Hand-over note after my visit to a catalogue firm that sells teaching and field equipment to technical schools, university labs and small survey offices.

They want an electric fixed-wing FPV drone, flown by the picture from its own camera. Schools use it to teach flying and telemetry. Labs and surveyors hang their own instruments in it. They expect to sell 3,000 a year at a middle price. It has to look and fly like a proper tool, but a school must be able to afford a second one.

What they need:
- It carries a 1 kg instrument box of up to 76 × 100 × 50 mm, and flies with or without it on the same trim.
- It takes the battery pack that their customers already own: six cells, 22.2 V, 16 Ah, 192 × 76 × 62 mm, 1.85 kg.
- One hour in the air, 20 m/s cruise, 25 m/s top speed.
- Take-off mass no more than 4 kg, the limit of the class that most of their pilots may fly in.
- Span no more than 1.9 m. It must travel in an ordinary car, so no packed piece may be longer than 1.25 m.
- One person rigs it in ten minutes with a screwdriver.
- There is no runway. One person throws it from a playing field and it comes down on grass, several times a day, in dry weather and full sun.
- The pilot needs a clear view ahead, and a usable picture from 5 km away.

The firm has its own workshop and the usual suppliers: lathes and mills, 3D printers, a router, laser cutting and sheet bending, plastic, rubber and foam moulding, vacuum forming, casting, wire work, composites, circuit boards, and the model-aircraft trade for motors and radios.

---

**Four kilograms, of which the pack and the box take most**

The pack weighs 1.85 kg and the instrument 1 kg. Motor, servos, radios and wiring add about 0.5 kg. That leaves 0.65 kg for an airframe of up to 1.9 m span, which is very little, so mass is the target I expect to fight with.

The wing's load comes from the hardest pull-up at top speed. At 25 m/s the dynamic pressure is ½ × 1.225 × 25² = 383 Pa. With 0.46 m² of wing and a greatest lift coefficient of about 1.2, the wing gives 210 N, or 105 N a side. I size for an aircraft of 4.7 kg in case the mass target slips, which makes this 4.6 g. The pack then presses on its floor with 84 N and the instrument with 45 N.

The throw is the other case. Reaching 10 m/s over 1.5 m takes 33 m/s², so the hand pushes with about 157 N and the instrument slides aft with 33 N.

**Camera in front, propeller behind**

A motor in the nose would spoil the view and strike the grass at each landing. Two motors on the wing would clear the nose, but need two of everything. I put one pusher propeller at the tail tip and the camera behind a clear dome. The price is a propeller that passes the thrower, so the throttle opens only after release. The flight controller also locks the motor until three things are true: it has felt a forward push of 20 m/s², 0.6 s have passed since, and the satellite receiver reads over 5 m/s. The throw itself takes 2 × 1.5 / 10 = 0.3 s, so the aircraft has then flown free for 0.3 s, or 3 m, and the propeller, 0.6 m behind the hand, is 2.4 m past it. The speed condition alone can't prove that the thrower has let go: the reading lags, and a sprint passes 5 m/s. A release switch under the fingers must be added. Until the motor is free, each new push starts the 0.6 s afresh, so a second swing is timed like the first. Disarming after a landing sets the lock again.

A flying wing would be shorter, but it tolerates little shift of balance, and here a fifth of the mass comes and goes. A fuselage with a tail gives more room for that. The instrument lies centred at y = 473 mm, about 6 mm behind the balance point at 25% of the mean chord, so adding it moves the balance by 1 × 6 / 4.7, about 1 mm. The pack sits ahead of it, on hook-and-loop tape that lets it be shifted for trim.

A low tailplane would catch the grass. Two panels at 35° stay clear of it and need only two servos. A fin under the tail carries a wear shoe and keeps the 9 inch propeller about 15 mm off the ground in a 10° flare. A thin polycarbonate skid protects the belly.

**Foam for the shape, plywood and carbon for the forces**

At 3,000 a year moulds pay for themselves, and bead foam gives the curved outside in one shot. I choose a dense bead of 150 g/L with a 4.25 mm fuselage wall. A 35 g/L bead in 15 mm walls would weigh 0.53 kg/m² against 0.64, but at the firewall it would leave about 5 mm beside its hub for cooling air, where I now have 16. The fuselage splits on its centre plane, so each half opens straight out of its mould.

The wing must come apart for the car. Each half has a 14 × 12 mm carbon spar, and an 11.9 × 9 mm joiner runs 140 mm into each. Lift acts about 380 mm out and the bolts hold at 37 mm, so the joiner bears 105 × 343 = 36 N m. Its section modulus is 111 mm³, which gives about 325 MPa. The spar alone would see 290 MPa under the same moment. Tube with lengthwise fibres bears 600 MPa or more, but whether the spar's 1 mm wall splits at the joiner's ends isn't shown. It needs a wound layer there and a load test. The foam has a 4 mm upper skin on ribs and a 3 mm lower skin glued on last, so spar, servo and leads are laid into an open wing.

Four M5 nylon bolts pull the wing onto two plywood seat plates, which are keyed into formers ahead and behind. Foam alone would crush under the bolts. The formers also carry the floor and the equipment tray. One more former stiffens the hull where the thrower holds it.

Each tail panel lifts at most 15 N, taken 135 mm outside its seat. Its 5 × 3 mm carbon spar runs through a former and on into a brace. With only the former, the spar would pivot there and lean on the foam. The spar sees 15 × 150 = 2,250 N mm, or 210 MPa.

All flat frame pieces are laser-cut plywood, 3 mm except for the 6 mm firewall. Tabs and slots set their places, so gluing needs few jigs. Horns, bushes and clevises are injection-moulded nylon; servo covers and latch knobs are ASA, which stands the sun.

**Turning the propeller and the surfaces**

In cruise I assume a lift-to-drag ratio of 8: 46 N / 8 × 20 m/s = 115 W, or about 230 W from the pack at 50% overall efficiency. For launch and climb I want about 21 N. A 35 × 48 mm outrunner of 700 rpm/V drives the propeller directly. Its 0.45 N m at 13,500 rpm is 636 W at the shaft and about 35 A from the pack, within the 60 A fuse and the 70 A controller. A full pack at 25.2 V would push that to about 43 A, or 1.1 kW, over the motor's 800 W, so a throttle limit must be set. The propeller's 178 mm pitch advances 40 m/s at 13,500 rpm, and drag at 25 m/s takes at most 115 × (25 / 20)³ = 225 W of the 636, so 25 m/s is within reach. The motor's rear ball bearing takes the thrust, an aluminium cross passes it to the firewall, and a shoulder in the foam takes it from there.

An aileron is 318 mm long and about 58 mm deep. With a hinge-moment coefficient of 0.4 it needs 383 × 0.318 × 0.058² × 0.4 = 0.16 N m. The servo gives 0.3 N m, and a 13 mm arm on a 16 mm horn makes that 0.37. A ruddervator, 241 mm long and about 37 mm deep, needs 0.05 N m. Each surface has its own servo and a short 2 mm pushrod.

**Power, leads and hatches**

The pack's plug lies under the front hatch and is the hard disconnect. The servo, avionics and video supplies are fused apart from the drive, so the surfaces still steer if the drive's fuse blows. Air enters through both hatches, passes pack and boards, and leaves through the firewall. The wing's leads end in two latching plugs with enough slack to join them before the wing is seated.

A quarter turn of a knob opens each hatch. The long front latch bar is plywood. The short rear one is acetal with two thin necks, because a stiff short bar would not give over its ridge.

**Building and servicing it**

Frame, camera plate, brace, tail former and firewall are glued into one half, and the other half closes over them. Collar, dome and tail panels follow. Boards go in through the wing saddle and come out the same way. Motor and propeller bolt on from behind.

**The brief, line by line**

- Volume of 3,000: suits the moulds and laser cutting. The middle price is not costed, and must be before moulds are ordered, to show whether a school can afford a second one.
- Take-off mass of 4 kg: missed with the full payload. I budgeted 3.25 kg without payload, which would already miss by 0.25 kg. The wing skins alone are 0.46 m² × 7 mm × 150 kg/m³ = 0.48 kg, and I estimate 3.73 kg ready to fly. That is 4.7 kg loaded. Within the limit, only about 270 g of instrument remains. A lighter bead is the first place to look, but at half the density the skins save only 0.24 kg of the 0.73 that must go. The airframe must fall from 3.73 − 1.85 − 0.5 = 1.38 kg to 0.65, and even halving all of it leaves 0.69. So the wing must become ribs under film and the hull slimmer, with strength and balance worked out anew and a first airframe weighed before moulds are made.
- Payload: the largest box fits, but only 1 mm from the pack, which can then move forward but not aft. The structure is sized for 1 kg. Trim shift is about 1 mm with the full-length box. The margin to the neutral point, with so small a tail, must still be worked out. A 1 kg box only 50 mm long, set against the stop, lies 31 mm behind the balance point and shifts it by 31 / 4.7, about 7 mm, so the pack would have to move forward. Two foam blocks of 76 × 25 × 50 mm must come with the aircraft to spare that, trimmed to the box's height; they aren't in the model yet. One goes between box and stop: 31 − 25 = 6 mm. The other goes ahead of the box and keeps the front strap from slipping off its edge. At 14 g each they count as payload.
- Pack: fits, and goes in through the front hatch, which leaves 221 × 88 mm free.
- One hour: to be tested. 80% of 355 Wh at 230 W, plus some 15 W of electronics, gives about 1.15 hours of steady cruise. At a mean of 355 W the pack would be empty after just one hour, with no reserve, so I budget 0.8 × 355 = 284 W. That leaves 284 − 245 = 39 W over cruise for launch and climbs, which is about four minutes of full throttle in the hour. The flight controller warns the pilot once 0.8 × 16 = 12.8 Ah are drawn.
- 20 and 25 m/s: to be tested.
- Span: met, 1,718 mm of 1,900. Longest packed piece: met, 1,100 mm of 1,250, with the spinner.
- Rigging: two joiners, two plugs and four bolts; ten minutes is to be tested.
- Throwing and landing: to be tested. At 4.7 kg it stalls near 12 m/s, so it leaves the hand slightly too slow and must gain speed in the first second. The lighter airframe must come first: at 4 kg the same 157 N gives √(2 × 157 × 1.5 / 4) = 10.9 m/s, and it stalls near 10.8. That is no margin, and it slows while the motor is still locked, so the new wing also needs more area, and the height lost before the propeller pushes must be tested. How foam, dome and nylon age in full sun is to be tested too.
- View: nothing stands ahead of the lens but the dome, though the nose's rim may show in the top corners. To be tested.
- Picture at 5 km: the path loses about 122 dB, so 2 W arrives at −89 dBm before antenna gain. That is thin, so the pilot's receiver needs a directional antenna, and the range is to be tested. In many countries 2 W needs a licence, so the buyer must say where it flies.

**Too heavy for its pilots' class**

The lighter airframe has still to be designed, and the model that follows doesn't have it. That, the release switch and a trial of the motor lock, with the propeller off, hold up its release.

design.py (build123d, millimetres) builds the pieces and their assembly, and ends with product, the parts list, where each made piece names the folder of its shop programs. Its other words: bodies: what moves as one, the first standing still; joins: how the copies of a body hold; joints: a tree, each at 0 in the pose drawn; loops: pins that close a linkage; cables: drawn only; order: each copy with the way it comes from, and how far; show: about six seconds of the product at work; yearly: how many are made in a year; spec: the ratings, loads, sizes and flows of such a product; drives: what moves each axis; tools: tool points with their payload; balances: it walks, flies, swims or balances. Part 1 of 3:

FILE: design.py
import math
from bisect import bisect
from functools import cache
from itertools import accumulate

from build123d import *

# x runs along the span toward the aircraft's left wing, y from the nose aft, z up from the skid.

PLY = 3
GLUE = 0.1  # bond line
SLOT_PLAY = 0.3  # laser-cut tab in its slot
DRAFT = 1  # degrees, in foam pockets

# Fuselage. Rows: y, half width, belly, back, fullness below and above (2 is an ellipse)
FUSELAGE = [(64, 64, 7, 135, 2, 2), (110, 75, 3, 152, 2.2, 2.8), (170, 80, 2, 164, 2.3, 3.2), (250, 81, 2, 177, 2.3, 3.9), (320, 82, 2, 190, 2.3, 4.5), (390, 82, 2, 198, 2.3, 7),
            (560, 81, 4, 198, 2.3, 5), (690, 77, 18, 193, 2.3, 4.2), (800, 70, 42, 187, 2.4, 3.6), (900, 62, 66, 188, 2.5, 2.6), (980, 51, 82, 191, 2.7, 2.4), (1045, 35, 93, 189, 3, 2.3)]
WALL = 4.25
RIM_Y, SEAM_Y, STERN_Y = 64, 110, 1045
NOSE_Z, DOME_R, DOME_WALL, DOME_SKIRT, DOME_DRAFT = 71, 64, 0.5, 8, 3
DOME_SCREWS, DOME_HOLE, INSERT = (-45, -135), 2.4, (3.5, 5)  # two screws under the nose free the dome
NOSE_BORE, LIP_INSET, LIP_LENGTH = 58, 8.5, 6
SKID_Y, SKID_WIDTH, SKID_THICK, SKID_CORNER = (190, 550), 22, 0.5, 8
FIN, FIN_THICK = [(830, 75), (985, -5), (1049, -5), (991, 90)], 10  # keeps the propeller 15 off the ground in a flare of 10 degrees
SHOE_Y, SHOE_THICK, SHOE_CORNER = (973, 1045), 1.5, 4  # wears in the fin's place
HOOD = [(150, 0), (163, 10), (172, 51)]  # height of its edge, so far behind the firewall; below it the motor stands in the open
BELLY_RIBS, BELLY_RIB = (160, 230, 310, 390, 515), 5
PEGS, PEG_D, PEG_LENGTH, PEG_BOSS = [(230, 17), (515, 17), (700, 35), (930, 176)], 6, 5, 16
SADDLE_Y, SADDLE_OPENING, SADDLE_HALF = (385, 700), (417, 655), 50
ROOT_BLEND = [(40, 396, 188, 15, 9.5), (66, 396, 189, 13, 8), (75, 397.5, 190.5, 8.5, 6), (88, 399.5, 191, 5, 3.5)]  # into the wing's leading edge: x, y, z, half length and half height
LEDGE = 6  # under the hatches and the wing
LUG, LUG_HIGH, LUG_DRAFT = (4, 26), 6, 4  # pairs of them locate the formers

# Hatches: ends, seat height at the ends, half width of the opening ahead and aft, latch (y, height of its strip over the seat, strip's length, bar's radius), catch (squeeze in the notch, height of the ridge), magnets (x, y, diameter)
# The rear opening is narrow ahead, so that its hatch goes on one way only
HATCHES = {"front": dict(y=(110, 380), seat=(133, 176), half=(44, 44), latch=(257, 14.5, 64, 52), catch=(0.2, 0.3), magnet=(52, 135, 8)),
           "rear": dict(y=(700, 835), seat=(173, 173), half=(20, 36), latch=(735, 9.5, 86, 26), catch=(0.3, 0.4), magnet=(44, 816, 6))}
HATCH_GAP, HATCH_BAR, HATCH_RIB, HATCH_TONGUE, TONGUE_LEAD, GRIP_WIDTH = 0.4, 7, 6, 6, 3, 9  # ribs and tongues
INLET_Y, INLET_WIDTH = (160, 182), 25
VENT_Y, VENT_WIDTH, VENT_SLIT, VENT_RECESS = (784, 816), 70, 6, 1.5
HATCH_WALLS = {"front": WALL, "rear": 5}  # the rear one bears the vent's recess
MAGNET_H, MAGNET_PAD = 3, 14  # they hold the end far from the latch, and let go as the hatch is tilted up
TAB, TAB_TOP, TAB_COLLAR = (16, 3.8, 7), 12.5, (8.5, 1.5)  # the latch's knob: a quarter turn frees the hatch, and it is lifted by it
TAB_STEM, TAB_BORE, TAB_LENGTH, TAB_TENON, TAB_PILOT = 5.5, 5.8, 24, 2.8, 10.5
BAR_HUB, BAR_TIP, LATCH_BOSS, LATCH_WASHER = 14, 9, (14, 11), (6, 2.7, 0.5)
BAR_NECK, BAR_NECK_X, BAR_NECK_CORNER = 3.5, (5, 18), 2  # the short rear bar is of acetal, and springs at its two necks
CATCH_HALF, CATCH_FLANK, CATCH_LEAD = 15, 2.5, 0.7  # the bar rides over a ridge of foam into its notch
TAPPING, TAPPING_PILOT, TAPPING_CLEAR = (2.2, 9.5), 1.7, 2.4

# Wing, in its own frame: a straight taper to the knee, then a round tip that curves up
HALF_SPAN, ROOT_CHORD, KNEE_X, KNEE_CHORD = 859, 294, 580, 278
TIP_Y, TIP_RISE, TIP_FULLNESS, TIP_SECTIONS = 126, 45, 0.37, 12
CLARK_Y = [(0, 3.5, 3.5), (1.25, 5.45, 1.93), (5, 7.9, 0.93), (10, 9.6, 0.42), (15, 10.69, 0.15), (25, 11.63, 0), (40, 11.4, 0), (60, 9.15, 0), (80, 5.22, 0), (100, 0, 0)]  # per cent of the chord
WING_THINNING, TRAILING_EDGE = 0.84, 3
WING_Y, WING_Z = 394, 190
SKIN, LOWER_SKIN = 4, 3.1
WING_RIBS, WING_RIB, CELL_END, CELL_NOSE, CELL_TAIL, REBATE = (125, 220, 330, 555, 690), 4, 820, 10.5, 260, 5
TIP_VENT = 6  # a notch in the last rib, kept free of glue, lets the tip's cell breathe with the others
SPAR_Y, SPAR_Z, SPAR_D, SPAR_BORE, SPAR_LENGTH = 80, 14.5, 14, 12, 560
JOINER_BORE, JOINER_LENGTH = 9, 280  # 325 MPa with 105 N on each wing, and 290 in the spars
PIN_Y, PIN_Z, PIN_D, PIN_LENGTH = 195, 11, 6, 130  # the rear joiner
BOLT_X, BOLT_YS, BOLT_RIB_END = 37, (37, 165), 207  # each bush hangs on two plywood ribs that are threaded on the spar
BUSH_D, BUSH_LENGTH, BUSH_FLANGE, BUSH_TOP, BUSH_BORE, BUSH_PILOT, BUSH_CUP = 11, 29, (17, 2), 21, (6.5, 6), (7.4, 6.5), (10.6, 3)
LEAD_X, LEAD_Y, LEAD_WAY, LEAD_EXIT, TAIL_GROOVE = 16, 135, 11, (13, 20), 5  # the plugs pass the ways
BAY_X, BAY_RIB, BAY_SCREWS, BAY_SLOT = 289, 5, 20, (8, 4, -9)  # video transmitter under the left wing, compass in the right
AILERON_X, AILERON_Y, AILERON_Z = (340, 660), 222, 7
AILERON_HINGES, AILERON_HORN = (362, 500, 630), 470

# V-tail, in its own frame: x is the span from the centre plane. Leading and trailing edge at the root, and their sweep
TAIL_START, TAIL_KNEE, TAIL_SPAN, TAIL_NOSE, TAIL_END = 45, 270, 340, 843, 1012
TAIL_Z, TAIL_ANGLE, TAIL_THICK, TAIL_SWEEP, TAIL_END_SWEEP, TAIL_TIP_CHORD = 124, 35, 0.095, 26, 11.5, 24
TAIL_ROOT = ((63, 851), (53, 968))  # the seat, at the leading edge and at the hinge
TAIL_HORN, HINGE_SWEEP = (100, 980), 15
RUDDER_X, RUDDER_HINGES = (-31, 212), (-17, 90, 190)  # along the hinge from the horn
TAIL_SPAR_D, TAIL_SPAR_BACK, TAIL_SPAR_IN, TAIL_SPAR_LENGTH, TAIL_LEAD_BACK = 5, 28, 60, 280, 62  # the spars run through tail former and brace
TAIL_PAD, TAIL_PAD_Y, TAIL_PAD_Z, TAIL_PAD_TOP = 5, (844, 976), 144, 13  # foam behind the seat

# Hinges and linkage, about the hinge line at the horn
HINGE_GAP, HINGE_BEVEL, HINGE_NOTCH = 1, 28, (5, 4.2)
HINGE_SHANK, HINGE_LENGTH, HINGE_KNUCKLE = 2.5, 16, 3.6
HORN, HORN_THICK, HORN_FOOT, HORN_SEAT, HORN_Y, HORN_DRAFT = 16, 2, (18, 1.6), -3.4, (5, 23), 0.6
BACKPLATE_SEAT, BACKPLATE_BOSS, HORN_SCREWS = 3, 4.6, [(5.5, 14), (-5.5, 14)]  # foot and backplate are screwed together through the surface
ARM, ARM_THICK, ARM_HOLE, ARM_SEAT = 13, 1.5, 2.15, 1
ROD_D, ROD_LENGTH, ROD_BEND, ROD_JOG, ROD_START, ROD_TAIL, ROD_THREAD = 2, 55, 3, 8, 10, 5, 14
CLEVIS_WIDTH, CLEVIS_HIGH, CLEVIS_FORK, CLEVIS_LENGTH = 5.4, 5, 7, 18
CLEVIS_PIN, CLEVIS_HOLE, CLEVIS_CORE = 2, 2.1, 1.6
SERVO_CASE, SERVO_SHAFT_IN, SERVO_FACE, SERVO_LUGS, SERVO_LUG_AT = (24, 23, 12), 6, 5.5, (2, 32), 9.5  # 9 g class case, 23 x 12 x 24
TAIL_SERVO_DROP = 2
COVER_X, COVER_Y, COVER_WALL, COVER_SCREWS = (-43, 15), (-75, -27), 1, [(-38.5, -50), (10, -50)]
FRAME_X, FRAME_Y, NUT_GROOVE = (-34, 3), (-69, -32), (7.6, 1.6)
BLISTER_X, BLISTER_Y, BLISTER_DEEP = (-12, 5.5), (-72, -42), 11.5

# Plywood frame
FLOOR_Y, FLOOR_Z, FLOOR_HALF = (144, 577), 30, 40
FORMER_YS, FORMER_RING, FORMER_BEAM, TAB_WIDTH = (420, 567, 871), 7, 7, 14
LAUNCH_Y, LAUNCH_RING, LAUNCH_TOP = 470, 11, 108  # the former behind the thrower's fingers
BRACE_Y, BRACE_Z, TAIL_BEAM, TAIL_WINDOW = 855, (118, TAIL_PAD_Z - GLUE), (137, 151), 24
TRAY_Y, TRAY_Z, TRAY_HALF = (345, 650), 118, 27
SEAT_Z, SEAT_WIDTH = WING_Z + BUSH_TOP - BUSH_LENGTH - PLY, 12
NOSE_PLATE_Y, NOSE_PLATE_Z = 120, (92, 128)
FIREWALL, FIREWALL_Y, FIREWALL_BORE, FIREWALL_HUB, FIREWALL_ARM, SHOULDER = 6, 994, 30, 44, 12, (4, 5)  # y of its rear face
PAYLOAD, PAYLOAD_STRAP_YS, STOP_Y, STOP_HIGH = (76, 100, 50), (445, 497), (523, 561), 40  # the payload is strapped down at the balance point, against a stop
BELLY_PLATE, BELLY_WINDOW, BELLY_FLAT, BELLY_SLOPE = (50, 90), (38, 74), 3, 13
NUT_BARREL = {2: 3.2, 3: 4.2, 5: 6.4}  # holes for the blind nuts

# Propeller drive
THRUST_Z, PROP_LEAN = 133, 5
MOTOR_D, MOTOR_LENGTH, SHAFT_D, SHAFT_OUT = 35, 48, 5, 17.5  # 3548 outrunner
MOTOR_HOLES = [(9.5, 0), (0, 12.5), (-9.5, 0), (0, -12.5)]  # M3, 19 and 25 apart
MOTOR_BEARINGS = (-5, -36)
MOUNT_THICK, MOUNT_CLEAR, MOUNT_SINK, MOUNT_HOLES = 3, 3.4, 6.8, [(14, 20), (-14, 20), (-14, -20), (14, -20)]
COLLET_AT, COLLET_HEAD, COLLET_CONE, COLLET_LENGTH, COLLET_THREAD = 4.5, 10.4, 10.5, 34, 20
COLLET_BORE, COLLET_DRILL, COLLET_SLIT = 14, (4.8, 14.6), (0.8, 12)
STEM_D, STEM_PITCH = 8, 1  # M8 x 1
CONE_AT, CONE_LENGTH, CONE_D, CONE_BORE, CONE_FLARE = 1.5, 10, 14, 8.2, (5, 7)
CONE_TAPER = COLLET_CONE * (COLLET_HEAD - CONE_BORE) / (COLLET_HEAD - STEM_D) - CONE_AT
HUB_D, HUB_LENGTH, WASHER, WASHER_CHAMFER = 18, 10, 2, 1
SPINNER_D, SPINNER_LENGTH, SPINNER_THREAD, SPINNER_DRILL, TOMMY = 16, 27, 12, 15, (4, 20)
SPINNER_SHANK, SPINNER_OGIVE, SPINNER_TIP = 7, 34, 1.5
PROP_PITCH, BLADE = 178, [(7, 9, 5), (20, 14, 4), (40, 20, 3), (60, 22, 2.6), (80, 21, 2.2), (98, 18, 1.8), (109, 13, 1.4), (114, 6, 1.1)]  # 9 x 7 in; radius, chord, thickness

# Equipment
BATTERY, BATTERY_Y, STRAP_YS, STRAP = (76, 192, 62), 326, (275, 360), (20, 1.2)  # this place balances it at 25% of the mean chord
TAPE, TAPE_X = (10, 160, 2), 30  # a strip on each of the floor's rails, which the straps draw against the battery
TIE, TIE_SLOT = (3.6, 1.1), (2.4, 4.4)
XT90, XT90_LENGTHS, XT90_POLES, XT90_WAIST, SOCKET_TIES = (21, 10.4), (26, 11, 18), 11, 0.8, (8, 20)  # socket, nose and plug
XT60, XT60_LENGTHS, XT60_POLES, XT60_HOLE, XT60_AT = (15.6, 8.2), (8, 7.8, 16), 7.2, 4.5, (9.1, -47.5)
CAMERA_Z, CAMERA, CAMERA_PIVOT = 108, 19, 14
BRACKET_THICK, BRACKET_HIGH, BRACKET_EAR, BRACKET_CORNER, BRACKET_SCREWS, BRACKET_HOLES = 1, 16, 19, 4, 9, (2.2, 2.4)
BOARD, BOARD_HOLES, BOARD_THICK, BOARD_CORNER, BOARD_Y = (50, 130), (40, 120), 1.6, 3, 497
CONTROLLER_Y, STACK, STACK_HOLE = 594, 30.5, 3.2  # 30.5 mm flight controller pattern, M3
DAMPER, DAMPER_STUD, DAMPER_BORE, SPACER, WIRE_HOLE, CORE = (7, 8), 4.5, 4, 4, 3.75, 1.1
BATTERY_PADS = {"plus": (2, -31.5), "minus": (16, -31.5)}
MOTOR_PLUG, MOTOR_PLUG_Z = (20, 12, 8.5), 8.6  # MR60
PLUG_GRIP, PLUG_DEEP, BARB = 0.04, 6, 0.6
HEADER, HEADER_PITCH, XA_PLUG = (10, 5.4, 7.5), 2.5, 5  # JST XA
HEADERS = {"right ruddervator": (-15, 44), "right aileron": (-13, 30), "throttle": (0, 44), "left aileron": (13, 30), "left ruddervator": (15, 44)}
WING_SOCKETS, WING_SOCKET, WING_PLUG, WING_SOCKET_AT, WING_SOCKET_OUT, EAR = {1: 10, -1: 16}, (7, 17), 8, (14, 177), 5, (1.2, 0.8)  # Micro-Fit, 6 poles left and 10 right
LINK_AT, VIDEO_AT = (0, 59), (18, -20)
RECEIVER_Y, DIPOLE_AT, ESC_Y = 635, (-71, 100), 790
SMA_D, SMA_PITCH, SMA_LENGTH, SMA_Y = 6.35, 0.706, 5, 11  # 1/4-36 UNS
ESC, ESC_SINK, ESC_TIES, VIDEO, GPS, RECEIVER = (30, 66, 13), (24, 44, 8), (-27.5, 27.5), (28, 36, 9), (25, 25, 8), (13, 20, 4)

LOW = (Align.CENTER, Align.CENTER, Align.MIN)
HIGH = (Align.CENTER, Align.CENTER, Align.MAX)


def tan(degrees):
    return math.tan(math.radians(degrees))


def drill_point(d):
    return d / 2 / tan(118 / 2)


def between(rows, at):
    """The row at that station, on curves that pass through the given rows and never overshoot them."""
    steps = [b[0] - a[0] for a, b in zip(rows, rows[1:])]
    rates = [[(v - u) / h for u, v in zip(a, b)] for a, b, h in zip(rows, rows[1:], steps)]
    slopes = [rates[0], *([2 * p * q / (p + q) if p * q > 0 else 0 for p, q in zip(a, b)] for a, b in zip(rates, rates[1:])), rates[-1]]
    k = min(max(bisect([r[0] for r in rows], at) - 1, 0), len(steps) - 1)
    h, t = steps[k], (at - rows[k][0]) / steps[k]
    return [(1 + 2 * t) * (1 - t) ** 2 * a + t * (1 - t) ** 2 * h * p + t * t * (3 - 2 * t) * b + t * t * (t - 1) * h * q for a, b, p, q in zip(rows[k], rows[k + 1], slopes[k], slopes[k + 1])]


def block(xs, ys, zs):
    low = [min(v) for v in (xs, ys, zs)]
    return Solid.make_box(*(max(v) - min(v) for v in (xs, ys, zs)), Plane(low))


def side_prism(outline, x0, x1):
    """An outline of (y, z) points drawn along x."""
    return Solid.extrude(Face(Wire.make_polygon([(x0, y, z) for y, z in outline])), (x1 - x0, 0, 0))


def plan_prism(outline, z0, z1):
    return Solid.extrude(Face(Wire.make_polygon([(x, y, z0) for x, y in outline])), (0, 0, z1 - z0))


def rod(d, start, way, length):
    return Solid.make_cylinder(d / 2, length, Plane(start, z_dir=way))


def panel(xs, ys, radius=0):
    """A rectangle between those limits, as a sketch."""
    with BuildSketch() as sketch:
        with Locations((sum(xs) / 2, sum(ys) / 2)):
            Rectangle(abs(xs[1] - xs[0]), abs(ys[1] - ys[0]))
        if radius:
            fillet(sketch.vertices(), radius)
    return sketch.sketch


def grown(limits, by):
    return limits[0] - by, limits[1] + by


def about(centre, size):
    return centre - size / 2, centre + size / 2


def mirrored(left):
    with BuildPart() as part:
        add(left)
        mirror(about=Plane.YZ, mode=Mode.REPLACE)
    return part.part


def turned(profile):
    """A solid of revolution about z from (r, z) points."""
    with BuildPart() as part:
        with BuildSketch(Plane.XZ):
            Polygon(*profile, align=None)
        revolve(axis=Axis.Z)
    return part.part


# ---------------------------------------------------------------- fuselage

def hull_points(y, inset=0.0):
    """The left half of the outline at y, from belly to back, as (x, z)."""
    _, half, belly, back, below, above = between(FUSELAGE, y)
    high, points = (back - belly) / 2, []
    for k in range(17):
        turn = math.pi * (k / 16 - 0.5)
        n, across, up = below if turn < 0 else above, abs(math.cos(turn)), math.sin(turn)
        r = (across ** n + abs(up) ** n) ** (-1 / n)
        normal = Vector(across ** (n - 1) / half, math.copysign(abs(up) ** (n - 1), up) / high).normalized()
        points.append((half * r * across - inset * normal.X, belly + high + high * r * up - inset * normal.Y))
    return points


def hull_section(y, inset=0.0, whole=False):
    """The outline at y: its left half, or the whole. The half of a room reaches 1 past the centre plane."""
    points = [Vector(x, y, z) for x, z in hull_points(y, inset)]
    out, back = Vector((points[1] - points[0]).length, 0, 0), Vector(-(points[-1] - points[-2]).length, 0, 0)
    if whole:
        points += [Vector(-p.X, y, p.Z) for p in points[-2::-1]]
        return Wire([Edge.make_spline(points[:-1], periodic=True, parameters=list(range(len(points))))])
    for k in (0, -1):
        points[k] = Vector(-1 if inset else 0, y, points[k].Z)
    return Wire([Edge.make_spline(points, [out, back], parameters=list(range(len(points))), scale=False), Edge.make_line(points[-1], points[0])])


@cache
def hull(y0, y1, inset=0.0, whole=False):
    count = max(round((y1 - y0) / 28), 3)
    return Solid.make_loft([hull_section(y0 + (y1 - y0) * k / count, inset, whole) for k in range(count + 1)])


def hull_prism(y, inset, y0, y1, whole=False):
    return Solid.extrude(Face(hull_section(y, inset, whole)).translate((0, y0 - y, 0)), (0, y1 - y0, 0))


def seat_at(which, y):
    (y0, y1), (z0, z1) = HATCHES[which]["y"], HATCHES[which]["seat"]
    return z0 + (z1 - z0) * (y - y0) / (y1 - y0)


def over_seat(which, ys, lift=0.0, xs=(-100, 100)):
    """All that lies over a hatch's seat between two stations."""
    return side_prism([(ys[0], seat_at(which, ys[0]) + lift), (ys[1], seat_at(which, ys[1]) + lift), (ys[1], 230), (ys[0], 230)], *xs)


def opening(which):
    y0, y1 = HATCHES[which]["y"]
    return y0 + HATCH_BAR + (LIP_LENGTH + 1) * (which == "front"), y1 - HATCH_BAR


def seat_slope(which):
    return seat_at(which, 1) - seat_at(which, 0)


def on_seat(which, x, y):
    """On a hatch's seat, with z square to it."""
    return Pos(x, y, seat_at(which, y)) * Rot(math.degrees(math.atan(seat_slope(which))), 0, 0)


def magnet_place(which, side):
    x, y, _ = HATCHES[which]["magnet"]
    return on_seat(which, side * x, y)


def latch_place(which):
    """On top of the grip strip."""
    y, high, *_ = HATCHES[which]["latch"]
    return on_seat(which, 0, y) * Pos(0, 0, high + PLY)


def catch(which):
    """Under the ledge: a ramp and a ridge on each side of the notch in which the latch's bar lies."""
    (squeeze, ridge), foot = HATCHES[which]["catch"], BAR_TIP / 2 + 0.8
    notch, ledge = -TAB_LENGTH - squeeze, -HATCHES[which]["latch"][1] - PLY - LEDGE / 2
    half = [(foot, notch), (foot + CATCH_FLANK, notch - ridge), (foot + CATCH_FLANK + 0.5, notch - ridge), (CATCH_HALF - 0.5, CATCH_LEAD - TAB_LENGTH), (CATCH_HALF, ledge)]
    return latch_place(which) * side_prism(half + [(-y, z) for y, z in half[::-1]], HATCHES[which]["half"][0], 100)


def belly_place():
    """On the flat under the speed controller, with z square to it."""
    return Pos(0, ESC_Y, between(FUSELAGE, ESC_Y)[2] + BELLY_FLAT) * Rot(BELLY_SLOPE, 0, 0)


def tail_place(side):
    return Pos(0, 0, TAIL_Z) * Rot(0, -side * TAIL_ANGLE, 0)


@cache
def hull_cuts():
    """What the wing, the hatches, the motor and the belly plate take from the fuselage."""
    under = [(WING_Y + y - HATCH_GAP, WING_Z + max(z - HATCH_GAP, 0)) for y, z in aerofoil(0)[1]]
    saddle = side_prism([(under[0][0], 230), *under, (WING_Y + ROOT_CHORD + HATCH_GAP, WING_Z), (WING_Y + ROOT_CHORD + HATCH_GAP, 230)], -10, 100)
    stern = side_prism([(FIREWALL_Y, 0), *((FIREWALL_Y + back, z) for z, back in HOOD), (STERN_Y + 5, HOOD[-1][0]), (STERN_Y + 5, 0)], -10, 100)
    flat = belly_place() * block((-10, 100), about(0, BELLY_PLATE[1] + 2 * GLUE), (-20, 0))
    return [saddle, over_seat("front", (SEAM_Y - 1, HATCHES["front"]["y"][1])), over_seat("rear", HATCHES["rear"]["y"]), stern, flat]


def fin():
    with BuildPart() as part:
        with BuildSketch(Plane.YZ):
            Polygon(*FIN, align=None)
        extrude(amount=FIN_THICK / 2, dir=(1, 0, 0), taper=25)
        split(bisect_by=Plane.XY.offset(SHOE_THICK))
    return part.part


def root_blend():
    with BuildPart() as part:
        for x, y, z, long, high in ROOT_BLEND:
            with BuildSketch(Plane.YZ.offset(x)), Locations((y, z)):
                Ellipse(long, high)
        loft(ruled=True)
    return part.part


@cache
def fuselage_outside():
    with BuildPart() as part:
        add([hull(SEAM_Y, STERN_Y), root_blend()])
        with BuildSketch(Plane.XY.offset(SKID_THICK)):  # keel over the skid
            add(panel(about(0, SKID_WIDTH), SKID_Y, SKID_CORNER))
            add(panel((0, SKID_WIDTH), SKID_Y), mode=Mode.INTERSECT)
        extrude(amount=WALL + 1)
        add(hull_cuts(), mode=Mode.SUBTRACT)
        add(fin())
    return part.part


def lugs(y, z):
    """Two ribs on the hull's side, between which the former at y is pushed home."""
    mouth = PLY + 2 * (GLUE + LUG_HIGH * tan(LUG_DRAFT))
    with BuildPart() as part:
        with BuildSketch(Plane.YZ.offset(between(FUSELAGE, y)[1] - WALL - LUG_HIGH)):
            with Locations((y + PLY / 2, z)), GridLocations(mouth + LUG[0], 0, 2, 1):
                Rectangle(*LUG)
        extrude(amount=LUG_HIGH + WALL, taper=-LUG_DRAFT)
    return part.part


def tail_pad():
    """The foam behind the left tail panel's seat."""
    front, rear = (tail_root_point(y - TAIL_ROOT[0][1]) for y in TAIL_PAD_Y)
    pad = plan_prism([(front.X - TAIL_PAD, front.Y), (rear.X - TAIL_PAD, rear.Y), (120, rear.Y), (120, front.Y)], -60, TAIL_PAD_TOP)
    return (tail_place(1) * pad) & block((0, 100), grown(TAIL_PAD_Y, 1), (TAIL_PAD_Z, 230))


@cache
def fuselage_room():
    wide, wall = (-5, 100), FIREWALL_Y - FIREWALL
    with BuildPart() as part:
        add(hull(SEAM_Y, wall - SHOULDER[1], WALL))
        add(hull_prism(FIREWALL_Y, WALL + SHOULDER[0], wall - SHOULDER[1] - 1, wall + 1))  # leaves a shoulder that takes the thrust
        add(hull_prism(FIREWALL_Y, WALL, wall, FIREWALL_Y))
        add(hull(FIREWALL_Y, STERN_Y, WALL))
        add(block(wide, SADDLE_Y, (WING_Z - LEDGE, 230)), mode=Mode.SUBTRACT)
        add(over_seat("front", (SEAM_Y + LIP_LENGTH + 1, SADDLE_Y[0] + 1), -LEDGE, wide), mode=Mode.SUBTRACT)
        add(over_seat("rear", grown(HATCHES["rear"]["y"], LEDGE), -LEDGE, wide), mode=Mode.SUBTRACT)
        add(block((-1, SADDLE_HALF), SADDLE_OPENING, (WING_Z - LEDGE - 1, 200)))
        for which, hatch in HATCHES.items():
            (y0, y1), pocket = opening(which), hatch["magnet"][2] + 2 * GLUE
            for y, half in zip((y0, hatch["latch"][0] + CATCH_HALF + 1), hatch["half"]):
                add(over_seat(which, (y, y1), -LEDGE - 1, (-1, half)))
            pad = block((hatch["half"][1] - hatch["magnet"][0], 40), about(0, MAGNET_PAD), (-MAGNET_H - WALL, -MAGNET_H))  # keeps the wall under the magnet
            add([catch(which), magnet_place(which, 1) * pad], mode=Mode.SUBTRACT)
            add(magnet_place(which, 1) * block((-20, pocket / 2), about(0, pocket), (-MAGNET_H, 1)))
        with BuildSketch(Plane.YZ.offset(-5)):  # ribs under the floor
            add([panel(about(y, BELLY_RIB), (-5, FLOOR_Z)) for y in BELLY_RIBS])
        extrude(amount=100, mode=Mode.SUBTRACT)
        with BuildSketch(Plane.YZ.offset(-5)):  # bosses for the pegs
            for y, z in PEGS:
                with Locations((y, z)):
                    Circle(PEG_BOSS / 2)
                add(panel(about(y, PEG_BOSS - 2), (z, z + math.copysign(25, z - 100))))
        extrude(amount=5 + PEG_LENGTH + 4, taper=-DRAFT, mode=Mode.SUBTRACT)
        add(block((56, 100), (NOSE_PLATE_Y + PLY, NOSE_PLATE_Y + PLY + WALL), (NOSE_PLATE_Z[0], 140)), mode=Mode.SUBTRACT)
        add([lugs(FORMER_YS[0], TRAY_Z - LUG[1] / 2), lugs(BRACE_Y, BRACE_Z[0] + LUG[1] / 2 - 3), lugs(FORMER_YS[2], TAIL_Z), tail_pad()], mode=Mode.SUBTRACT)
        add(belly_place() * block(wide, about(0, BELLY_PLATE[1] + 2 * WALL), (-10, WALL)), mode=Mode.SUBTRACT)
        add(belly_place() * block((-1, BELLY_WINDOW[0] / 2), about(0, BELLY_WINDOW[1]), (-1, WALL + 1)))
        add(hull_cuts(), mode=Mode.SUBTRACT)
    return part.part


def tail_way():
    """Along the leading edge: the way in which a tail panel goes into its seat."""
    return Vector(1, tan(TAIL_SWEEP), 0).normalized()


def tail_root_point(back):
    """On the seat, so far behind the leading edge."""
    (s0, y0), (s1, y1) = TAIL_ROOT
    return Vector(s0 + (s1 - s0) * back / (y1 - y0), y0 + back, 0)


@cache
def tail_seat():
    """The left tail panel's seat. Its upper wall follows the panel; its lower wall runs level, the way the mould opens, and glue fills the wedge."""
    front, rear = tail_root_point(-3), tail_root_point(TAIL_ROOT[1][1] - TAIL_ROOT[0][1] + 4)
    with BuildPart() as part:
        add(Solid.extrude(Face(tail_section(TAIL_START)).translate((0, -2 * GLUE, 0)), tail_way() * 200))
        add(plan_prism([(front.X, front.Y), (rear.X, rear.Y), (100, rear.Y), (100, front.Y)], -20, 20), mode=Mode.INTERSECT)
        extrude(part.faces().sort_by(Axis.X)[0].translate((0, 0, -GLUE)), amount=30, dir=(1, 0, -tan(TAIL_ANGLE)))
    return tail_place(1) * part.part


def tail_holes():
    """For the left panel's spar and lead: where each starts, outside the seat, its diameter and its depth."""
    out = tail_way() * 10
    return [(tail_root_point(TAIL_SPAR_BACK) + out, TAIL_SPAR_D + 2 * GLUE, 30), (tail_root_point(TAIL_LEAD_BACK) + out - Vector(0, 0, 2.5), LEAD_WAY, 30)]


def pegs(play=0.0):
    return [Solid.make_cone(PEG_D / 2 + play, PEG_D / 2 - 0.3 + play, PEG_LENGTH + 5 * play, Plane((0, y, z), z_dir=(-1, 0, 0))) for y, z in PEGS]


@cache
def fuselage_half():
    with BuildPart() as part:
        add(fuselage_outside())
        add(fuselage_room(), mode=Mode.SUBTRACT)
        add(tail_seat(), mode=Mode.SUBTRACT)
        add([tail_place(1) * rod(d, at, -tail_way(), deep) for at, d, deep in tail_holes()], mode=Mode.SUBTRACT)
    return part.part


def make_left_fuselage():
    with BuildPart() as part:
        add(fuselage_half())
        add(pegs())
    return part.part


def make_right_fuselage():
    with BuildPart() as part:
        add(fuselage_half())
        mirror(about=Plane.YZ, mode=Mode.REPLACE)
        add(pegs(GLUE), mode=Mode.SUBTRACT)
    return part.part


NOSE_PLANE = Plane((0, RIM_Y, NOSE_Z), x_dir=(1, 0, 0), z_dir=(0, 1, 0))
DOME_AT = Pos(0, RIM_Y, NOSE_Z) * Rot(90, 0, 0)
SKIRT_HOLES = [Rot(0, 0, turn) * Pos(DOME_R + DOME_SKIRT / 2 * tan(DOME_DRAFT), 0, -DOME_SKIRT / 2) * Rot(0, 90 - DOME_DRAFT, 0) for turn in DOME_SCREWS]  # on the dome, z outward


@cache
def collar_outside():
    spigot = DOME_R - DOME_WALL - GLUE
    with BuildPart() as part:
        add(hull(RIM_Y + DOME_SKIRT, SEAM_Y, 0, True))
        add(Solid.make_cone(spigot, spigot + DOME_SKIRT * tan(DOME_DRAFT), DOME_SKIRT, NOSE_PLANE))
        add(hull_prism(SEAM_Y, WALL + 3 * GLUE, SEAM_Y, SEAM_Y + LIP_LENGTH, True))
    return part.part


@cache
def collar_room():
    mouth = hull_section(RIM_Y, DOME_R - NOSE_BORE, True)
    throat = hull_section(SEAM_Y, LIP_INSET, True)
    return Solid.make_loft([mouth, throat, throat.translate((0, LIP_LENGTH, 0))], ruled=True)


def make_nose_collar():
    with BuildPart() as part:
        add(collar_outside())
        add(collar_room(), mode=Mode.SUBTRACT)
        with Locations(*[DOME_AT * place for place in SKIRT_HOLES]):
            Cylinder(INSERT[0] / 2 + GLUE / 2, 10, align=HIGH, mode=Mode.SUBTRACT)
    return part.part


def dome_solid(radius, skirt):
    with BuildPart() as part:
        with BuildSketch(Plane.XZ):
            with BuildLine():
                RadiusArc((0, radius), (radius, 0), radius)
                Polyline((radius, 0), (radius + skirt * tan(DOME_DRAFT), -skirt), (0, -skirt), (0, radius))
            make_face()
        revolve(axis=Axis.Z)
    return part.part


def make_dome():
    with BuildPart() as part:
        add(dome_solid(DOME_R, DOME_SKIRT))
        add(dome_solid(DOME_R - DOME_WALL, DOME_SKIRT + 1), mode=Mode.SUBTRACT)
        with Locations(*SKIRT_HOLES):
            Cylinder(DOME_HOLE / 2, 4, mode=Mode.SUBTRACT)
    return part.part


def wear_strip(width, ys, corner, thick):
    with BuildPart() as part:
        with BuildSketch():
            RectangleRounded(width, ys[1] - ys[0], corner)
        extrude(amount=thick)
    return part.part


def make_skid():
    return wear_strip(SKID_WIDTH, SKID_Y, SKID_CORNER, SKID_THICK)


def make_fin_shoe():
    return wear_strip(FIN_THICK, SHOE_Y, SHOE_CORNER, SHOE_THICK)


# ---------------------------------------------------------------- hatches

def grip_y(which):
    return (latch_place(which) * Pos(0, 0, -PLY / 2)).position.Y


def hatch_ribs(which):
    y0, y1 = grown(opening(which), -HATCH_GAP)
    return [(y0, y0 + HATCH_RIB), grown((grip_y(which), HATCHES[which]["latch"][0]), GRIP_WIDTH / 2 + 3.5), (y1 - HATCH_RIB, y1)]


def tongue(which, end):
    """Under the first or last rib; its slanted sides centre the hatch in its opening."""
    outer, inner = hatch_ribs(which)[-end][::1 - 2 * end]
    way, wires = 1 - 2 * end, []
    for lead, deep in ((0, 0), (TONGUE_LEAD, HATCH_TONGUE)):
        x, y = HATCHES[which]["half"][end] - HATCH_GAP - lead, outer + way * lead
        wires.append(Wire.make_polygon([(u, v, seat_at(which, v) - deep) for u, v in ((-x, y), (x, y), (x, inner), (-x, inner))]))
    return Solid.make_loft(wires, ruled=True)


def grip_slot(which):
    _, _, length, _ = HATCHES[which]["latch"]
    with BuildPart() as part:
        with BuildSketch(Plane.XY.offset(latch_place(which).position.Z - 2 * PLY)):
            add(panel(about(0, length + 2 * GLUE), about(grip_y(which), GRIP_WIDTH + PLY * seat_slope(which) + 2 * GLUE), 2))
        extrude(amount=20, taper=-DRAFT)
        split(bisect_by=Plane(latch_place(which)).offset(-PLY))
    return part.part


def vent(shrink):
    """The arch on the rear hatch, as a sketch."""
    with BuildSketch() as sketch:
        with BuildLine():
            half = VENT_WIDTH / 2 - shrink
            ThreePointArc((-half, VENT_Y[0]), (0, VENT_Y[1] - shrink), (half, VENT_Y[0]))
            Line((half, VENT_Y[0]), (-half, VENT_Y[0]))
        make_face()
    return sketch.sketch


@cache
def hatch_outside(which):
    hatch = HATCHES[which]
    ys, (y, high, *_) = grown(hatch["y"], -HATCH_GAP), hatch["latch"]
    boss = TAB_LENGTH - high - PLY - SLOT_PLAY
    with BuildPart() as part:
        add(hull(*grown(ys, 2), 0, True))
        add(over_seat(which, ys), mode=Mode.INTERSECT)
        add([tongue(which, 0), tongue(which, 1)])
        with Locations(on_seat(which, 0, y)):  # guides the latch's stem
            Cone(LATCH_BOSS[1] / 2, LATCH_BOSS[0] / 2, boss, align=HIGH)
        add(grip_slot(which), mode=Mode.SUBTRACT)
        if which == "rear":
            sunk = Solid.extrude(vent(0).face().translate((0, 0, hatch["seat"][0] + 2)), (0, 0, 30))
            add(sunk - hull(*grown(ys, 2), 0, True).translate((0, 0, -VENT_RECESS)), mode=Mode.SUBTRACT)
    return part.part


@cache
def hatch_room(which):
    hatch = HATCHES[which]
    ys = grown(hatch["y"], -HATCH_GAP)
    with BuildPart() as part:
        add(hull(*grown(ys, 3), HATCH_WALLS[which], True))
        add(over_seat(which, ys), mode=Mode.INTERSECT)
        add([block((-100, 100), rib, (0, 230)) for rib in hatch_ribs(which)], mode=Mode.SUBTRACT)
        x, y, d = hatch["magnet"]
        for side in (1, -1):
            add(block((side * (x - MAGNET_PAD / 2), side * 100), about(y, MAGNET_PAD), (0, 230)), mode=Mode.SUBTRACT)
            with BuildSketch(Plane(magnet_place(which, side))):
                Circle(d / 2 + GLUE)
            extrude(amount=MAGNET_H, taper=-DRAFT)
    return part.part


def hatch_window(which):
    """The hatch's inlet for cooling air, which leaves through the firewall."""
    with BuildPart() as part:
        with BuildSketch(Plane.XY.offset(seat_at(which, INLET_Y[1]) + 1)) as window:
            if which == "front":
                Polygon((0, INLET_Y[0] - 3), (INLET_WIDTH / 2 + 2, INLET_Y[1]), (-INLET_WIDTH / 2 - 2, INLET_Y[1]), align=None)
            else:
                add(vent(0.5))
                with Locations((0, -VENT_SLIT - 1)):
                    add(vent(0.5), mode=Mode.SUBTRACT)
                add(panel(about(0, VENT_WIDTH), (0, VENT_Y[0] + 12)), mode=Mode.SUBTRACT)
            fillet(window.vertices(), 1.2)
        extrude(amount=40)
    return part.part


def hatch(which):
    with BuildPart() as part:
        add(hatch_outside(which))
        add(hatch_room(which), mode=Mode.SUBTRACT)
        add(hatch_window(which), mode=Mode.SUBTRACT)
        with Locations(latch_place(which)):
            Cylinder(TAB_BORE / 2, TAB_LENGTH, align=HIGH, mode=Mode.SUBTRACT)
    return part.part


def make_front_hatch():
    return hatch("front")


def make_rear_hatch():
    return hatch("rear")


def grip_strip(which):
    with BuildPart() as part:
        with BuildSketch():
            RectangleRounded(HATCHES[which]["latch"][2], GRIP_WIDTH, 2)
            Circle(TAB_BORE / 2, mode=Mode.SUBTRACT)
        extrude(amount=PLY)
    return part.part


def make_front_grip():
    return grip_strip("front")


def make_rear_grip():
    return grip_strip("rear")


def pull_tab_blank():
    length, thick, high = TAB
    with BuildPart() as part:
        with BuildSketch(Plane.XZ):
            add(panel(about(0, length), (TAB_TOP - high, TAB_TOP), 2))
        extrude(amount=thick / 2, both=True)
        with BuildSketch(Plane.XY.offset(-TAB_LENGTH - TAB_TENON)):
            Circle(TAB_STEM / 2)
        extrude(amount=TAB_TENON + TAB_LENGTH + TAB_TOP - high + 1)
        Cylinder(TAB_COLLAR[0] / 2, TAB_COLLAR[1], align=LOW)
        with Locations((0, 0, -TAB_LENGTH)), GridLocations(0, thick + TAB_STEM, 1, 2):  # two flats turn the bar
            Box(TAB_STEM, TAB_STEM, TAB_TENON, align=HIGH, mode=Mode.SUBTRACT)
    return part.part


def make_pull_tab():
    with BuildPart() as part:
        add(pull_tab_blank())
        with Locations((0, 0, -TAB_LENGTH - TAB_TENON)):
            Cylinder(TAPPING_PILOT / 2, TAB_PILOT, align=LOW, mode=Mode.SUBTRACT)
    return part.part


def latch_bar(which):
    radius = HATCHES[which]["latch"][3]
    with BuildSketch() as mortise:
        Circle(TAB_STEM / 2 + GLUE)
        Rectangle(2 * TAB_STEM, TAB[1] + 2 * GLUE, mode=Mode.INTERSECT)
    with BuildPart() as part:
        with BuildSketch() as plan:
            half = [(-radius, BAR_TIP / 2), (0, BAR_HUB / 2), (radius, BAR_TIP / 2)]
            Polygon(*[(x, -y) for x, y in half], *half[::-1], align=None)
            fillet([v for v in plan.vertices() if abs(v.X) > 1], 3)
            add(mortise.sketch, mode=Mode.SUBTRACT)
        extrude(amount=PLY)
    return part.part


def make_front_latch_bar():
    return latch_bar("front")


def make_rear_latch_bar():
    with BuildPart() as part:
        add(latch_bar("rear"))
        with BuildSketch():
            add(panel(BAR_NECK_X, (BAR_NECK / 2, BAR_HUB), BAR_NECK_CORNER))
            mirror(about=Plane.XZ)
            mirror(about=Plane.YZ)
        extrude(amount=PLY, dir=(0, 0, 1), mode=Mode.SUBTRACT)
    return part.part


# ---------------------------------------------------------------- hinges and linkage, about the hinge line

def rod_reach(drop):
    """From the servo's shaft to the hinge line, with the shaft so far under it."""
    return math.sqrt(ROD_LENGTH ** 2 - (HORN - ARM - drop) ** 2)


def surface_outline(x0, x1):
    """All that may belong to a control surface: behind the bevelled nose, between its ends."""
    nose, run = HINGE_GAP / 2, 30 * tan(HINGE_BEVEL)
    return side_prism([(nose, -1), (nose + run, -31), (120, -31), (120, 31), (nose + run, 31), (nose, 1)], x0, x1)


def surface_bay(x0, x1):
    return block((x0, x1), (-HINGE_GAP / 2, 120), (-31, 31))


def hinge_notches(xs):
    return [block(about(x, HINGE_NOTCH[0]), about(0, 2 * HINGE_NOTCH[1]), (-31, 31)) for x in xs]


def hinge_holes(xs, way):
    return [rod(HINGE_SHANK + GLUE, (x, 0, 0), (0, way, 0), HINGE_LENGTH + 0.5) for x in xs]


def plate_pocket(seat, way):
    """For the horn's foot or its backplate."""
    with BuildPart() as part:
        with BuildSketch(Plane.XY.offset(seat)):
            add(panel(about(0, HORN_FOOT[0] + 2 * GLUE), grown(HORN_Y, GLUE)))
        extrude(amount=8 * way, taper=-DRAFT)
    return part.part


def horn_pocket():
    return plate_pocket(HORN_SEAT, -1) + [rod(BACKPLATE_BOSS + 2 * GLUE, (x, y, HORN_SEAT), (0, 0, 1), BACKPLATE_SEAT - HORN_SEAT) for x, y in HORN_SCREWS]


def servo_pocket(drop):
    x, y, zs = -ROD_JOG / 2, -rod_reach(drop), (-16, SERVO_CASE[2] / 2 - drop)
    ys = (y - SERVO_SHAFT_IN, y - SERVO_SHAFT_IN + SERVO_CASE[1])
    with BuildPart() as part:
        with BuildSketch(Plane.XY.offset(zs[1])):
            add(panel(grown((x - SERVO_FACE - SERVO_CASE[0], x - SERVO_FACE), GLUE), grown(ys, GLUE)))
            add(panel(grown((x - SERVO_LUG_AT - SERVO_LUGS[0], x - SERVO_LUG_AT), 0.5), about(sum(ys) / 2, SERVO_LUGS[1] + 1)))
            add(panel((x - SERVO_LUG_AT - 1, 1), about(y, 18)))
        extrude(amount=zs[0] - zs[1], taper=-DRAFT)
    return part.part


def horn_blank():
    front, rear = grown(HORN_Y, -1)
    with BuildPart() as part:
        with BuildSketch(Plane.YZ):
            with BuildLine():
                Polyline((-2.6, -HORN + 1.5), (front, HORN_SEAT - 3), (front, HORN_SEAT - 1), (rear, HORN_SEAT - 1), (rear, HORN_SEAT - 3), (1.5, -HORN - 2.6))
                ThreePointArc((1.5, -HORN - 2.6), (-2.1, -HORN - 2.1), (-2.6, -HORN + 1.5))
            make_face()
            with Locations((0, -HORN)):
                Circle(CLEVIS_PIN / 2 + 0.08, mode=Mode.SUBTRACT)
        extrude(amount=HORN_THICK / 2, both=True)
        with BuildSketch(Plane.YZ):
            add(panel(HORN_Y, (HORN_SEAT - HORN_FOOT[1], HORN_SEAT)))
        extrude(amount=HORN_FOOT[0] / 2, both=True, taper=HORN_DRAFT)
    return part.part


def make_horn():
    with BuildPart() as part:
        add(horn_blank())
        with Locations(*HORN_SCREWS):
            Hole(TAPPING_CLEAR / 2)
    return part.part


def backplate_pilots():
    return [rod(TAPPING_PILOT, (x, y, HORN_SEAT - 1), (0, 0, 1), TAPPING[1] + 1) for x, y in HORN_SCREWS]


def make_backplate():
    with BuildPart() as part:
        with BuildSketch(Plane.XY.offset(BACKPLATE_SEAT)):
            add(panel(about(0, HORN_FOOT[0]), HORN_Y, 1))
        extrude(amount=HORN_FOOT[1], taper=DRAFT)
        with BuildSketch(Plane.XY.offset(BACKPLATE_SEAT)):  # the bosses stop the screws from crushing the foam
            with Locations(*HORN_SCREWS):
                Circle(BACKPLATE_BOSS / 2)
        extrude(amount=HORN_SEAT - BACKPLATE_SEAT - HORN_SCREWS[0][0] * tan(HORN_DRAFT), taper=HORN_DRAFT)
        fillet([e for e in part.edges().filter_by_position(Axis.Z, *about(BACKPLATE_SEAT, GLUE)) if e.is_closed], HORN_FOOT[1] / 4)
        add(backplate_pilots(), mode=Mode.SUBTRACT)
    return part.part


def clevis_blank():
    with BuildPart() as part:
        with BuildSketch():
            neck = ROD_D / 2 + 1.2
            Polygon((neck, -CLEVIS_LENGTH), (neck, -CLEVIS_FORK - 4), (CLEVIS_WIDTH / 2, -CLEVIS_FORK - 1), (CLEVIS_WIDTH / 2, 3), (0, 3), (0, -CLEVIS_LENGTH), align=None)
            mirror(about=Plane.YZ)
            add(panel(about(0, HORN_THICK + 0.4), (-CLEVIS_FORK, 5), 0.5), mode=Mode.SUBTRACT)
        extrude(amount=CLEVIS_HIGH / 2, both=True)
        fillet(part.edges().filter_by(Axis.X).group_by(Axis.Y)[-1], 2)
        add(rod(CLEVIS_CORE, (0, -CLEVIS_LENGTH, 0), (0, 1, 0), CLEVIS_LENGTH), mode=Mode.SUBTRACT)
    return part.part


def make_clevis():
    with BuildPart() as part:
        add(clevis_blank())
        add(rod(ROD_D, (0, -CLEVIS_LENGTH, 0), (0, 1, 0), CLEVIS_LENGTH - CLEVIS_FORK + 1), mode=Mode.SUBTRACT)  # M2
        Cylinder(CLEVIS_HOLE / 2, 2 * CLEVIS_WIDTH, rotation=(0, 90, 0), mode=Mode.SUBTRACT)
    return part.part


def make_pushrod():
    with BuildPart() as part:
        with BuildLine():
            FilletPolyline((0, -ROD_START), (0, -ROD_LENGTH), (-ROD_JOG, -ROD_LENGTH), (-ROD_JOG, -ROD_LENGTH - ROD_BEND - ROD_TAIL), radius=ROD_BEND)
        with BuildSketch(Plane.XZ.offset(ROD_START)):
            Circle(ROD_D / 2)
        sweep()
    return part.part


def make_hinge_fork():
    with BuildPart() as part:
        with BuildSketch(Plane.YZ):
            Circle(HINGE_KNUCKLE / 2)
            add(panel((-4, 0), about(0, HINGE_KNUCKLE)))
        extrude(amount=2, both=True)
        add(block(about(0, 1.7), (-2.2, 3), (-3, 3)), mode=Mode.SUBTRACT)
        Cylinder(0.5, 4, rotation=(0, 90, 0))
        add(rod(HINGE_SHANK, (0, -3, 0), (0, -1, 0), HINGE_LENGTH - 3))
    return part.part


def make_hinge_eye():
    with BuildPart() as part:
        with BuildSketch(Plane.YZ):
            Circle(HINGE_KNUCKLE / 2)
            add(panel((0, 3), about(0, 1.8)))
            Circle(0.53, mode=Mode.SUBTRACT)
        extrude(amount=0.8, both=True)
        add(rod(HINGE_SHANK, (0, 2.4, 0), (0, 1, 0), HINGE_LENGTH - 2.4))
    return part.part


def make_servo():
    """The shaft lies along x; the arm's plane is x = 0."""
    ys, zs = (-SERVO_SHAFT_IN, SERVO_CASE[1] - SERVO_SHAFT_IN), about(0, SERVO_CASE[2])
    with BuildPart() as part:
        with BuildSketch(Plane.YZ.offset(-SERVO_FACE)):
            add(panel(ys, zs, 1))
        extrude(amount=-SERVO_CASE[0])
        with BuildSketch(Plane.YZ.offset(-SERVO_LUG_AT)):
            add(panel(about(sum(ys) / 2, SERVO_LUGS[1]), zs, 1))
            with Locations((sum(ys) / 2, 0)), GridLocations(SERVO_LUGS[1] - 4.4, 0, 2, 1):
                Circle(1, mode=Mode.SUBTRACT)
        extrude(amount=-SERVO_LUGS[0])
        with BuildSketch(Plane.YZ.offset(-SERVO_FACE)):  # gear tower
            Circle(5.6)
            with Locations((5.5, 0)):
                Circle(2.6)
        extrude(amount=2.8)
        add(rod(4.9, (-11, 0, 0), (1, 0, 0), 10), mode=Mode.SUBTRACT)
        add(rod(8.1, (-11, 0, 0), (1, 0, 0), 2), mode=Mode.SUBTRACT)
    return part.part


def make_servo_output():
    with BuildPart() as part:
        add(rod(4.8, (-10, 0, 0), (1, 0, 0), 10))  # 25-tooth micro spline
        add(rod(8, (-10.95, 0, 0), (1, 0, 0), 1.9))
        add(rod(2, (-4.5, 0, 0), (1, 0, 0), 5), mode=Mode.SUBTRACT)
    return part.part

def make_servo_arm():
    with BuildPart() as part:
        with BuildSketch(Plane.YZ):
            Polygon((-3.2, 0), (-2.4, -ARM), (2.4, -ARM), (3.2, 0), align=None)
            with Locations((0, -ARM)):
                Circle(2.4)
                Circle(ARM_HOLE / 2, mode=Mode.SUBTRACT)
            with Locations((0, -ARM + 4)):
                Circle(0.75, mode=Mode.SUBTRACT)
        extrude(amount=ARM_THICK / 2, both=True)
        add(rod(7, (-2.4, 0, 0), (1, 0, 0), 2.4 + ARM_SEAT))
        add(rod(4.8, (-3, 0, 0), (1, 0, 0), 3), mode=Mode.SUBTRACT)
        add(rod(2.2, (-1, 0, 0), (1, 0, 0), 3), mode=Mode.SUBTRACT)
    return part.part


def make_servo_frame():
    with BuildPart() as part:
        with BuildSketch():
            add(panel(COVER_X, COVER_Y, 3))
            add(panel(FRAME_X, FRAME_Y, 1), mode=Mode.SUBTRACT)
        extrude(amount=PLY)
        with Locations(*COVER_SCREWS):
            Hole(NUT_BARREL[2] / 2)
    return part.part


def blister(inset):
    """The fairing over the servo arm, from the plate's outer face down."""
    xs, ys = grown(BLISTER_X, -inset), (BLISTER_Y[0] + inset, BLISTER_Y[1])
    with BuildPart() as part:
        with BuildSketch():
            add(panel(xs, ys))
        with BuildSketch(Plane.XY.offset(inset - BLISTER_DEEP)):
            add(panel(grown(xs, -0.8), (ys[0] + 2, ys[1])))
        loft()
        fillet(part.edges().group_by(Axis.Z)[0].sort_by(Axis.Y)[:-1], 2.5 - inset)
    return part.part


def cover_slot():
    """Lets the cover go on over the pushrod."""
    return block(grown(BLISTER_X, -COVER_WALL), (BLISTER_Y[0] + COVER_WALL, COVER_Y[1]), (0, COVER_WALL))


def cover_outside():
    with BuildPart() as part:
        with BuildSketch():
            add(panel(COVER_X, COVER_Y, 3))
            with Locations(*COVER_SCREWS):
                Circle(1.2, mode=Mode.SUBTRACT)
        extrude(amount=COVER_WALL)
        add(blister(0))
    return part.part


def make_left_servo_cover():
    with BuildPart() as part:
        add(cover_outside())
        add([blister(COVER_WALL), cover_slot()], mode=Mode.SUBTRACT)
    return part.part


def make_right_servo_cover():
    return mirrored(make_left_servo_cover())


BAY_CENTRE = Pos(sum(COVER_X) / 2, sum(COVER_Y) / 2)


def make_bay_cover():
    with BuildPart() as part:
        with BuildSketch():
            add(panel(COVER_X, COVER_Y, 3))
            with Locations(*COVER_SCREWS):
                Circle(1.2, mode=Mode.SUBTRACT)
            with Locations(BAY_CENTRE):
                with GridLocations(BAY_SCREWS, 0, 2, 1):
                    Circle(1.2, mode=Mode.SUBTRACT)
                with Locations((0, BAY_SLOT[2])):
                    SlotOverall(*BAY_SLOT[:2], mode=Mode.SUBTRACT)
        extrude(amount=COVER_WALL)
    return part.part


# ---------------------------------------------------------------- wing

AILERON_HINGE = Pos(AILERON_HORN, AILERON_Y, AILERON_Z)
AILERON_PINS = [x - AILERON_HORN for x in AILERON_HINGES]
AILERON_ENDS = [x - AILERON_HORN for x in AILERON_X]


def planform(x):
    """Leading edge, trailing edge and rise of the underside at x."""
    if x <= KNEE_X:
        return 0, ROOT_CHORD + (KNEE_CHORD - ROOT_CHORD) * x / KNEE_X, 0
    out = (x - KNEE_X) / (HALF_SPAN + 0.5 - KNEE_X)
    return TIP_Y * (1 - (1 - out ** 2) ** TIP_FULLNESS), TIP_Y + (KNEE_CHORD - TIP_Y) * (1 - out ** 1.6) ** TIP_FULLNESS, TIP_RISE * out ** 2


def tip_stations():
    """At even steps along the tip's outline."""
    xs = [KNEE_X + k / 4 for k in range(4 * (HALF_SPAN - KNEE_X) + 1)]
    edge = [Vector(x, *planform(x)[1:]) for x in xs]
    run = [0, *accumulate((b - a).length for a, b in zip(edge, edge[1:]))]
    return [xs[bisect(run, run[-1] * k / TIP_SECTIONS + 1e-6) - 1] for k in range(TIP_SECTIONS + 1)]


def aerofoil(x):
    """The upper side, and the curved part of the lower, from the leading edge aft, as (y, z)."""
    nose, tail, rise = planform(x)
    unit = (tail - nose) / 100
    upper = [(nose + unit * t, rise + unit * top * WING_THINNING + TRAILING_EDGE * t / 100) for t, top, _ in CLARK_Y]
    lower = [(nose + unit * t, rise + unit * bottom * WING_THINNING) for t, _, bottom in CLARK_Y if t <= 25]
    return upper, lower


def wing_section(x):
    upper, lower = aerofoil(x)
    points = [Vector(x, y, z) for y, z in upper[::-1] + lower[1:]]
    roots = [math.sqrt(row[0]) for row in CLARK_Y]
    corner = Vector(x, upper[-1][0], lower[-1][1])
    curve = Edge.make_spline(points, parameters=[-r for r in roots[::-1]] + roots[1:len(lower)])
    return Wire([curve, Edge.make_line(points[-1], corner), Edge.make_line(corner, points[0])])


@cache
def wing_skin():
    with BuildPart() as part:
        add(Solid.make_loft([wing_section(x) for x in (0, KNEE_X)], ruled=True))
        add(Solid.make_loft([wing_section(x) for x in tip_stations()]))
    return part.part


def cell_outline(margin):
    """The hollow part of the wing in plan, with that margin round it."""
    xs = [0, 600, 670, 730, 780, CELL_END]
    front = [(x, planform(x)[0] + CELL_NOSE + 3 * (x == CELL_END) - margin) for x in xs]
    ahead = AILERON_Y - 2 * REBATE - 2 + margin
    inner, outer = AILERON_X[0] - 2 * REBATE + margin, AILERON_X[1] + 2 * REBATE - margin
    rear = [(CELL_END, 175 + margin), (outer + 80, AILERON_Y + margin), (outer, AILERON_Y + 20 + margin), (outer, ahead), (inner, ahead), (inner, CELL_TAIL + margin), (0, CELL_TAIL + margin)]
    return [(x + margin * (x == CELL_END), y) for x, y in front + rear]


def window(x, margin):
    """The limits of the servo's or the bay's frame, with that margin."""
    return grown([x + edge for edge in COVER_X], margin), grown([AILERON_Y + edge for edge in COVER_Y], margin)


def under_skin(outline, lift):
    """What lies inside that outline and under the wing's lower side, raised by lift."""
    return (plan_prism(outline, -3, 80) - wing_skin().translate((0, 0, lift))).solids().sort_by(Axis.Z)[0]


def bush_seats():
    with BuildPart() as part:
        with BuildSketch(Plane.XY.offset(BUSH_TOP - BUSH_FLANGE[1])):
            with Locations(*[(BOLT_X, y) for y in BOLT_YS]):
                Circle(BUSH_FLANGE[0] / 2 + GLUE)
        extrude(amount=12, taper=-DRAFT)
    return part.part


@cache
def wing_outside():
    with BuildPart() as part:
        add(wing_skin())
        add([AILERON_HINGE * cut for cut in (surface_bay(*AILERON_ENDS), *hinge_notches(AILERON_PINS))], mode=Mode.SUBTRACT)
        add(bush_seats(), mode=Mode.SUBTRACT)
    return part.part


def channel(y, z, d, xs):
    """A round-topped way along the span, open downward."""
    return rod(d, (xs[0], y, z), (1, 0, 0), xs[1] - xs[0]) + side_prism([(y - d / 2, z), (y - d / 2 - 0.3, -3), (y + d / 2 + 0.3, -3), (y + d / 2, z)], *xs)


@cache
def wing_hollows():
    (servo_xs, servo_ys), (bay_xs, bay_ys), frame_top = window(AILERON_HORN, GLUE), window(BAY_X, GLUE), COVER_WALL + PLY
    with BuildPart() as cells:
        with BuildSketch(Plane.XY.offset(-2)):
            Polygon(*cell_outline(0), align=None)
            add([panel(about(x, WING_RIB), (0, 300)) for x in WING_RIBS], mode=Mode.SUBTRACT)
            add(panel((BOLT_X + BUSH_FLANGE[0], WING_RIBS[-2]), about(SPAR_Y, WING_RIB)), mode=Mode.SUBTRACT)
            add(panel(grown(servo_xs, 3.5), (servo_ys[0] - 3, 300)), mode=Mode.SUBTRACT)
            add([panel(about(x, 2 * HINGE_NOTCH[0]), (AILERON_Y - HINGE_LENGTH - 3, 300)) for x in AILERON_HINGES], mode=Mode.SUBTRACT)
            add([panel(grown(bay_xs, -3), about(y, BAY_RIB)) for y in grown(bay_ys, -1)], mode=Mode.SUBTRACT)
        extrude(amount=70, dir=(0, 0, 1))
        add(wing_skin().translate((0, 0, -SKIN)), mode=Mode.INTERSECT)
        add(bush_seats(), mode=Mode.SUBTRACT)
    servo_end, (x0, y), (x1, _) = AILERON_HORN - ROD_JOG / 2 - SERVO_FACE - SERVO_CASE[0], *COVER_SCREWS
    rebate = under_skin(cell_outline(REBATE), LOWER_SKIN) - block(servo_xs, (servo_ys[1], 300), (-5, 20))
    ways = [channel(SPAR_Y, SPAR_Z, SPAR_D + 2 * GLUE, (0, SPAR_LENGTH + 1)),
            channel(LEAD_Y, LOWER_SKIN + LEAD_WAY / 2, LEAD_WAY, (LEAD_X, WING_RIBS[2] + 10)),
            channel(AILERON_Y - ROD_LENGTH, LOWER_SKIN + LEAD_WAY / 2, LEAD_WAY, (servo_end - 20, servo_end + 1)),
            channel(LEAD_Y, planform(WING_RIBS[-1])[2] + LOWER_SKIN + TIP_VENT / 2, TIP_VENT, about(WING_RIBS[-1], 2 * WING_RIB))]
    pockets = [block(xs, ys, (-2, frame_top)) for xs, ys in ((servo_xs, servo_ys), (bay_xs, bay_ys))]
    pockets.append(block(grown((AILERON_HORN + x0, AILERON_HORN + x1), NUT_GROOVE[0] / 2), about(AILERON_Y + y, NUT_GROOVE[0]), (frame_top - 1, frame_top + NUT_GROOVE[1])))
    return [rebate, cells.part, *ways, *pockets, AILERON_HINGE * servo_pocket(0)]
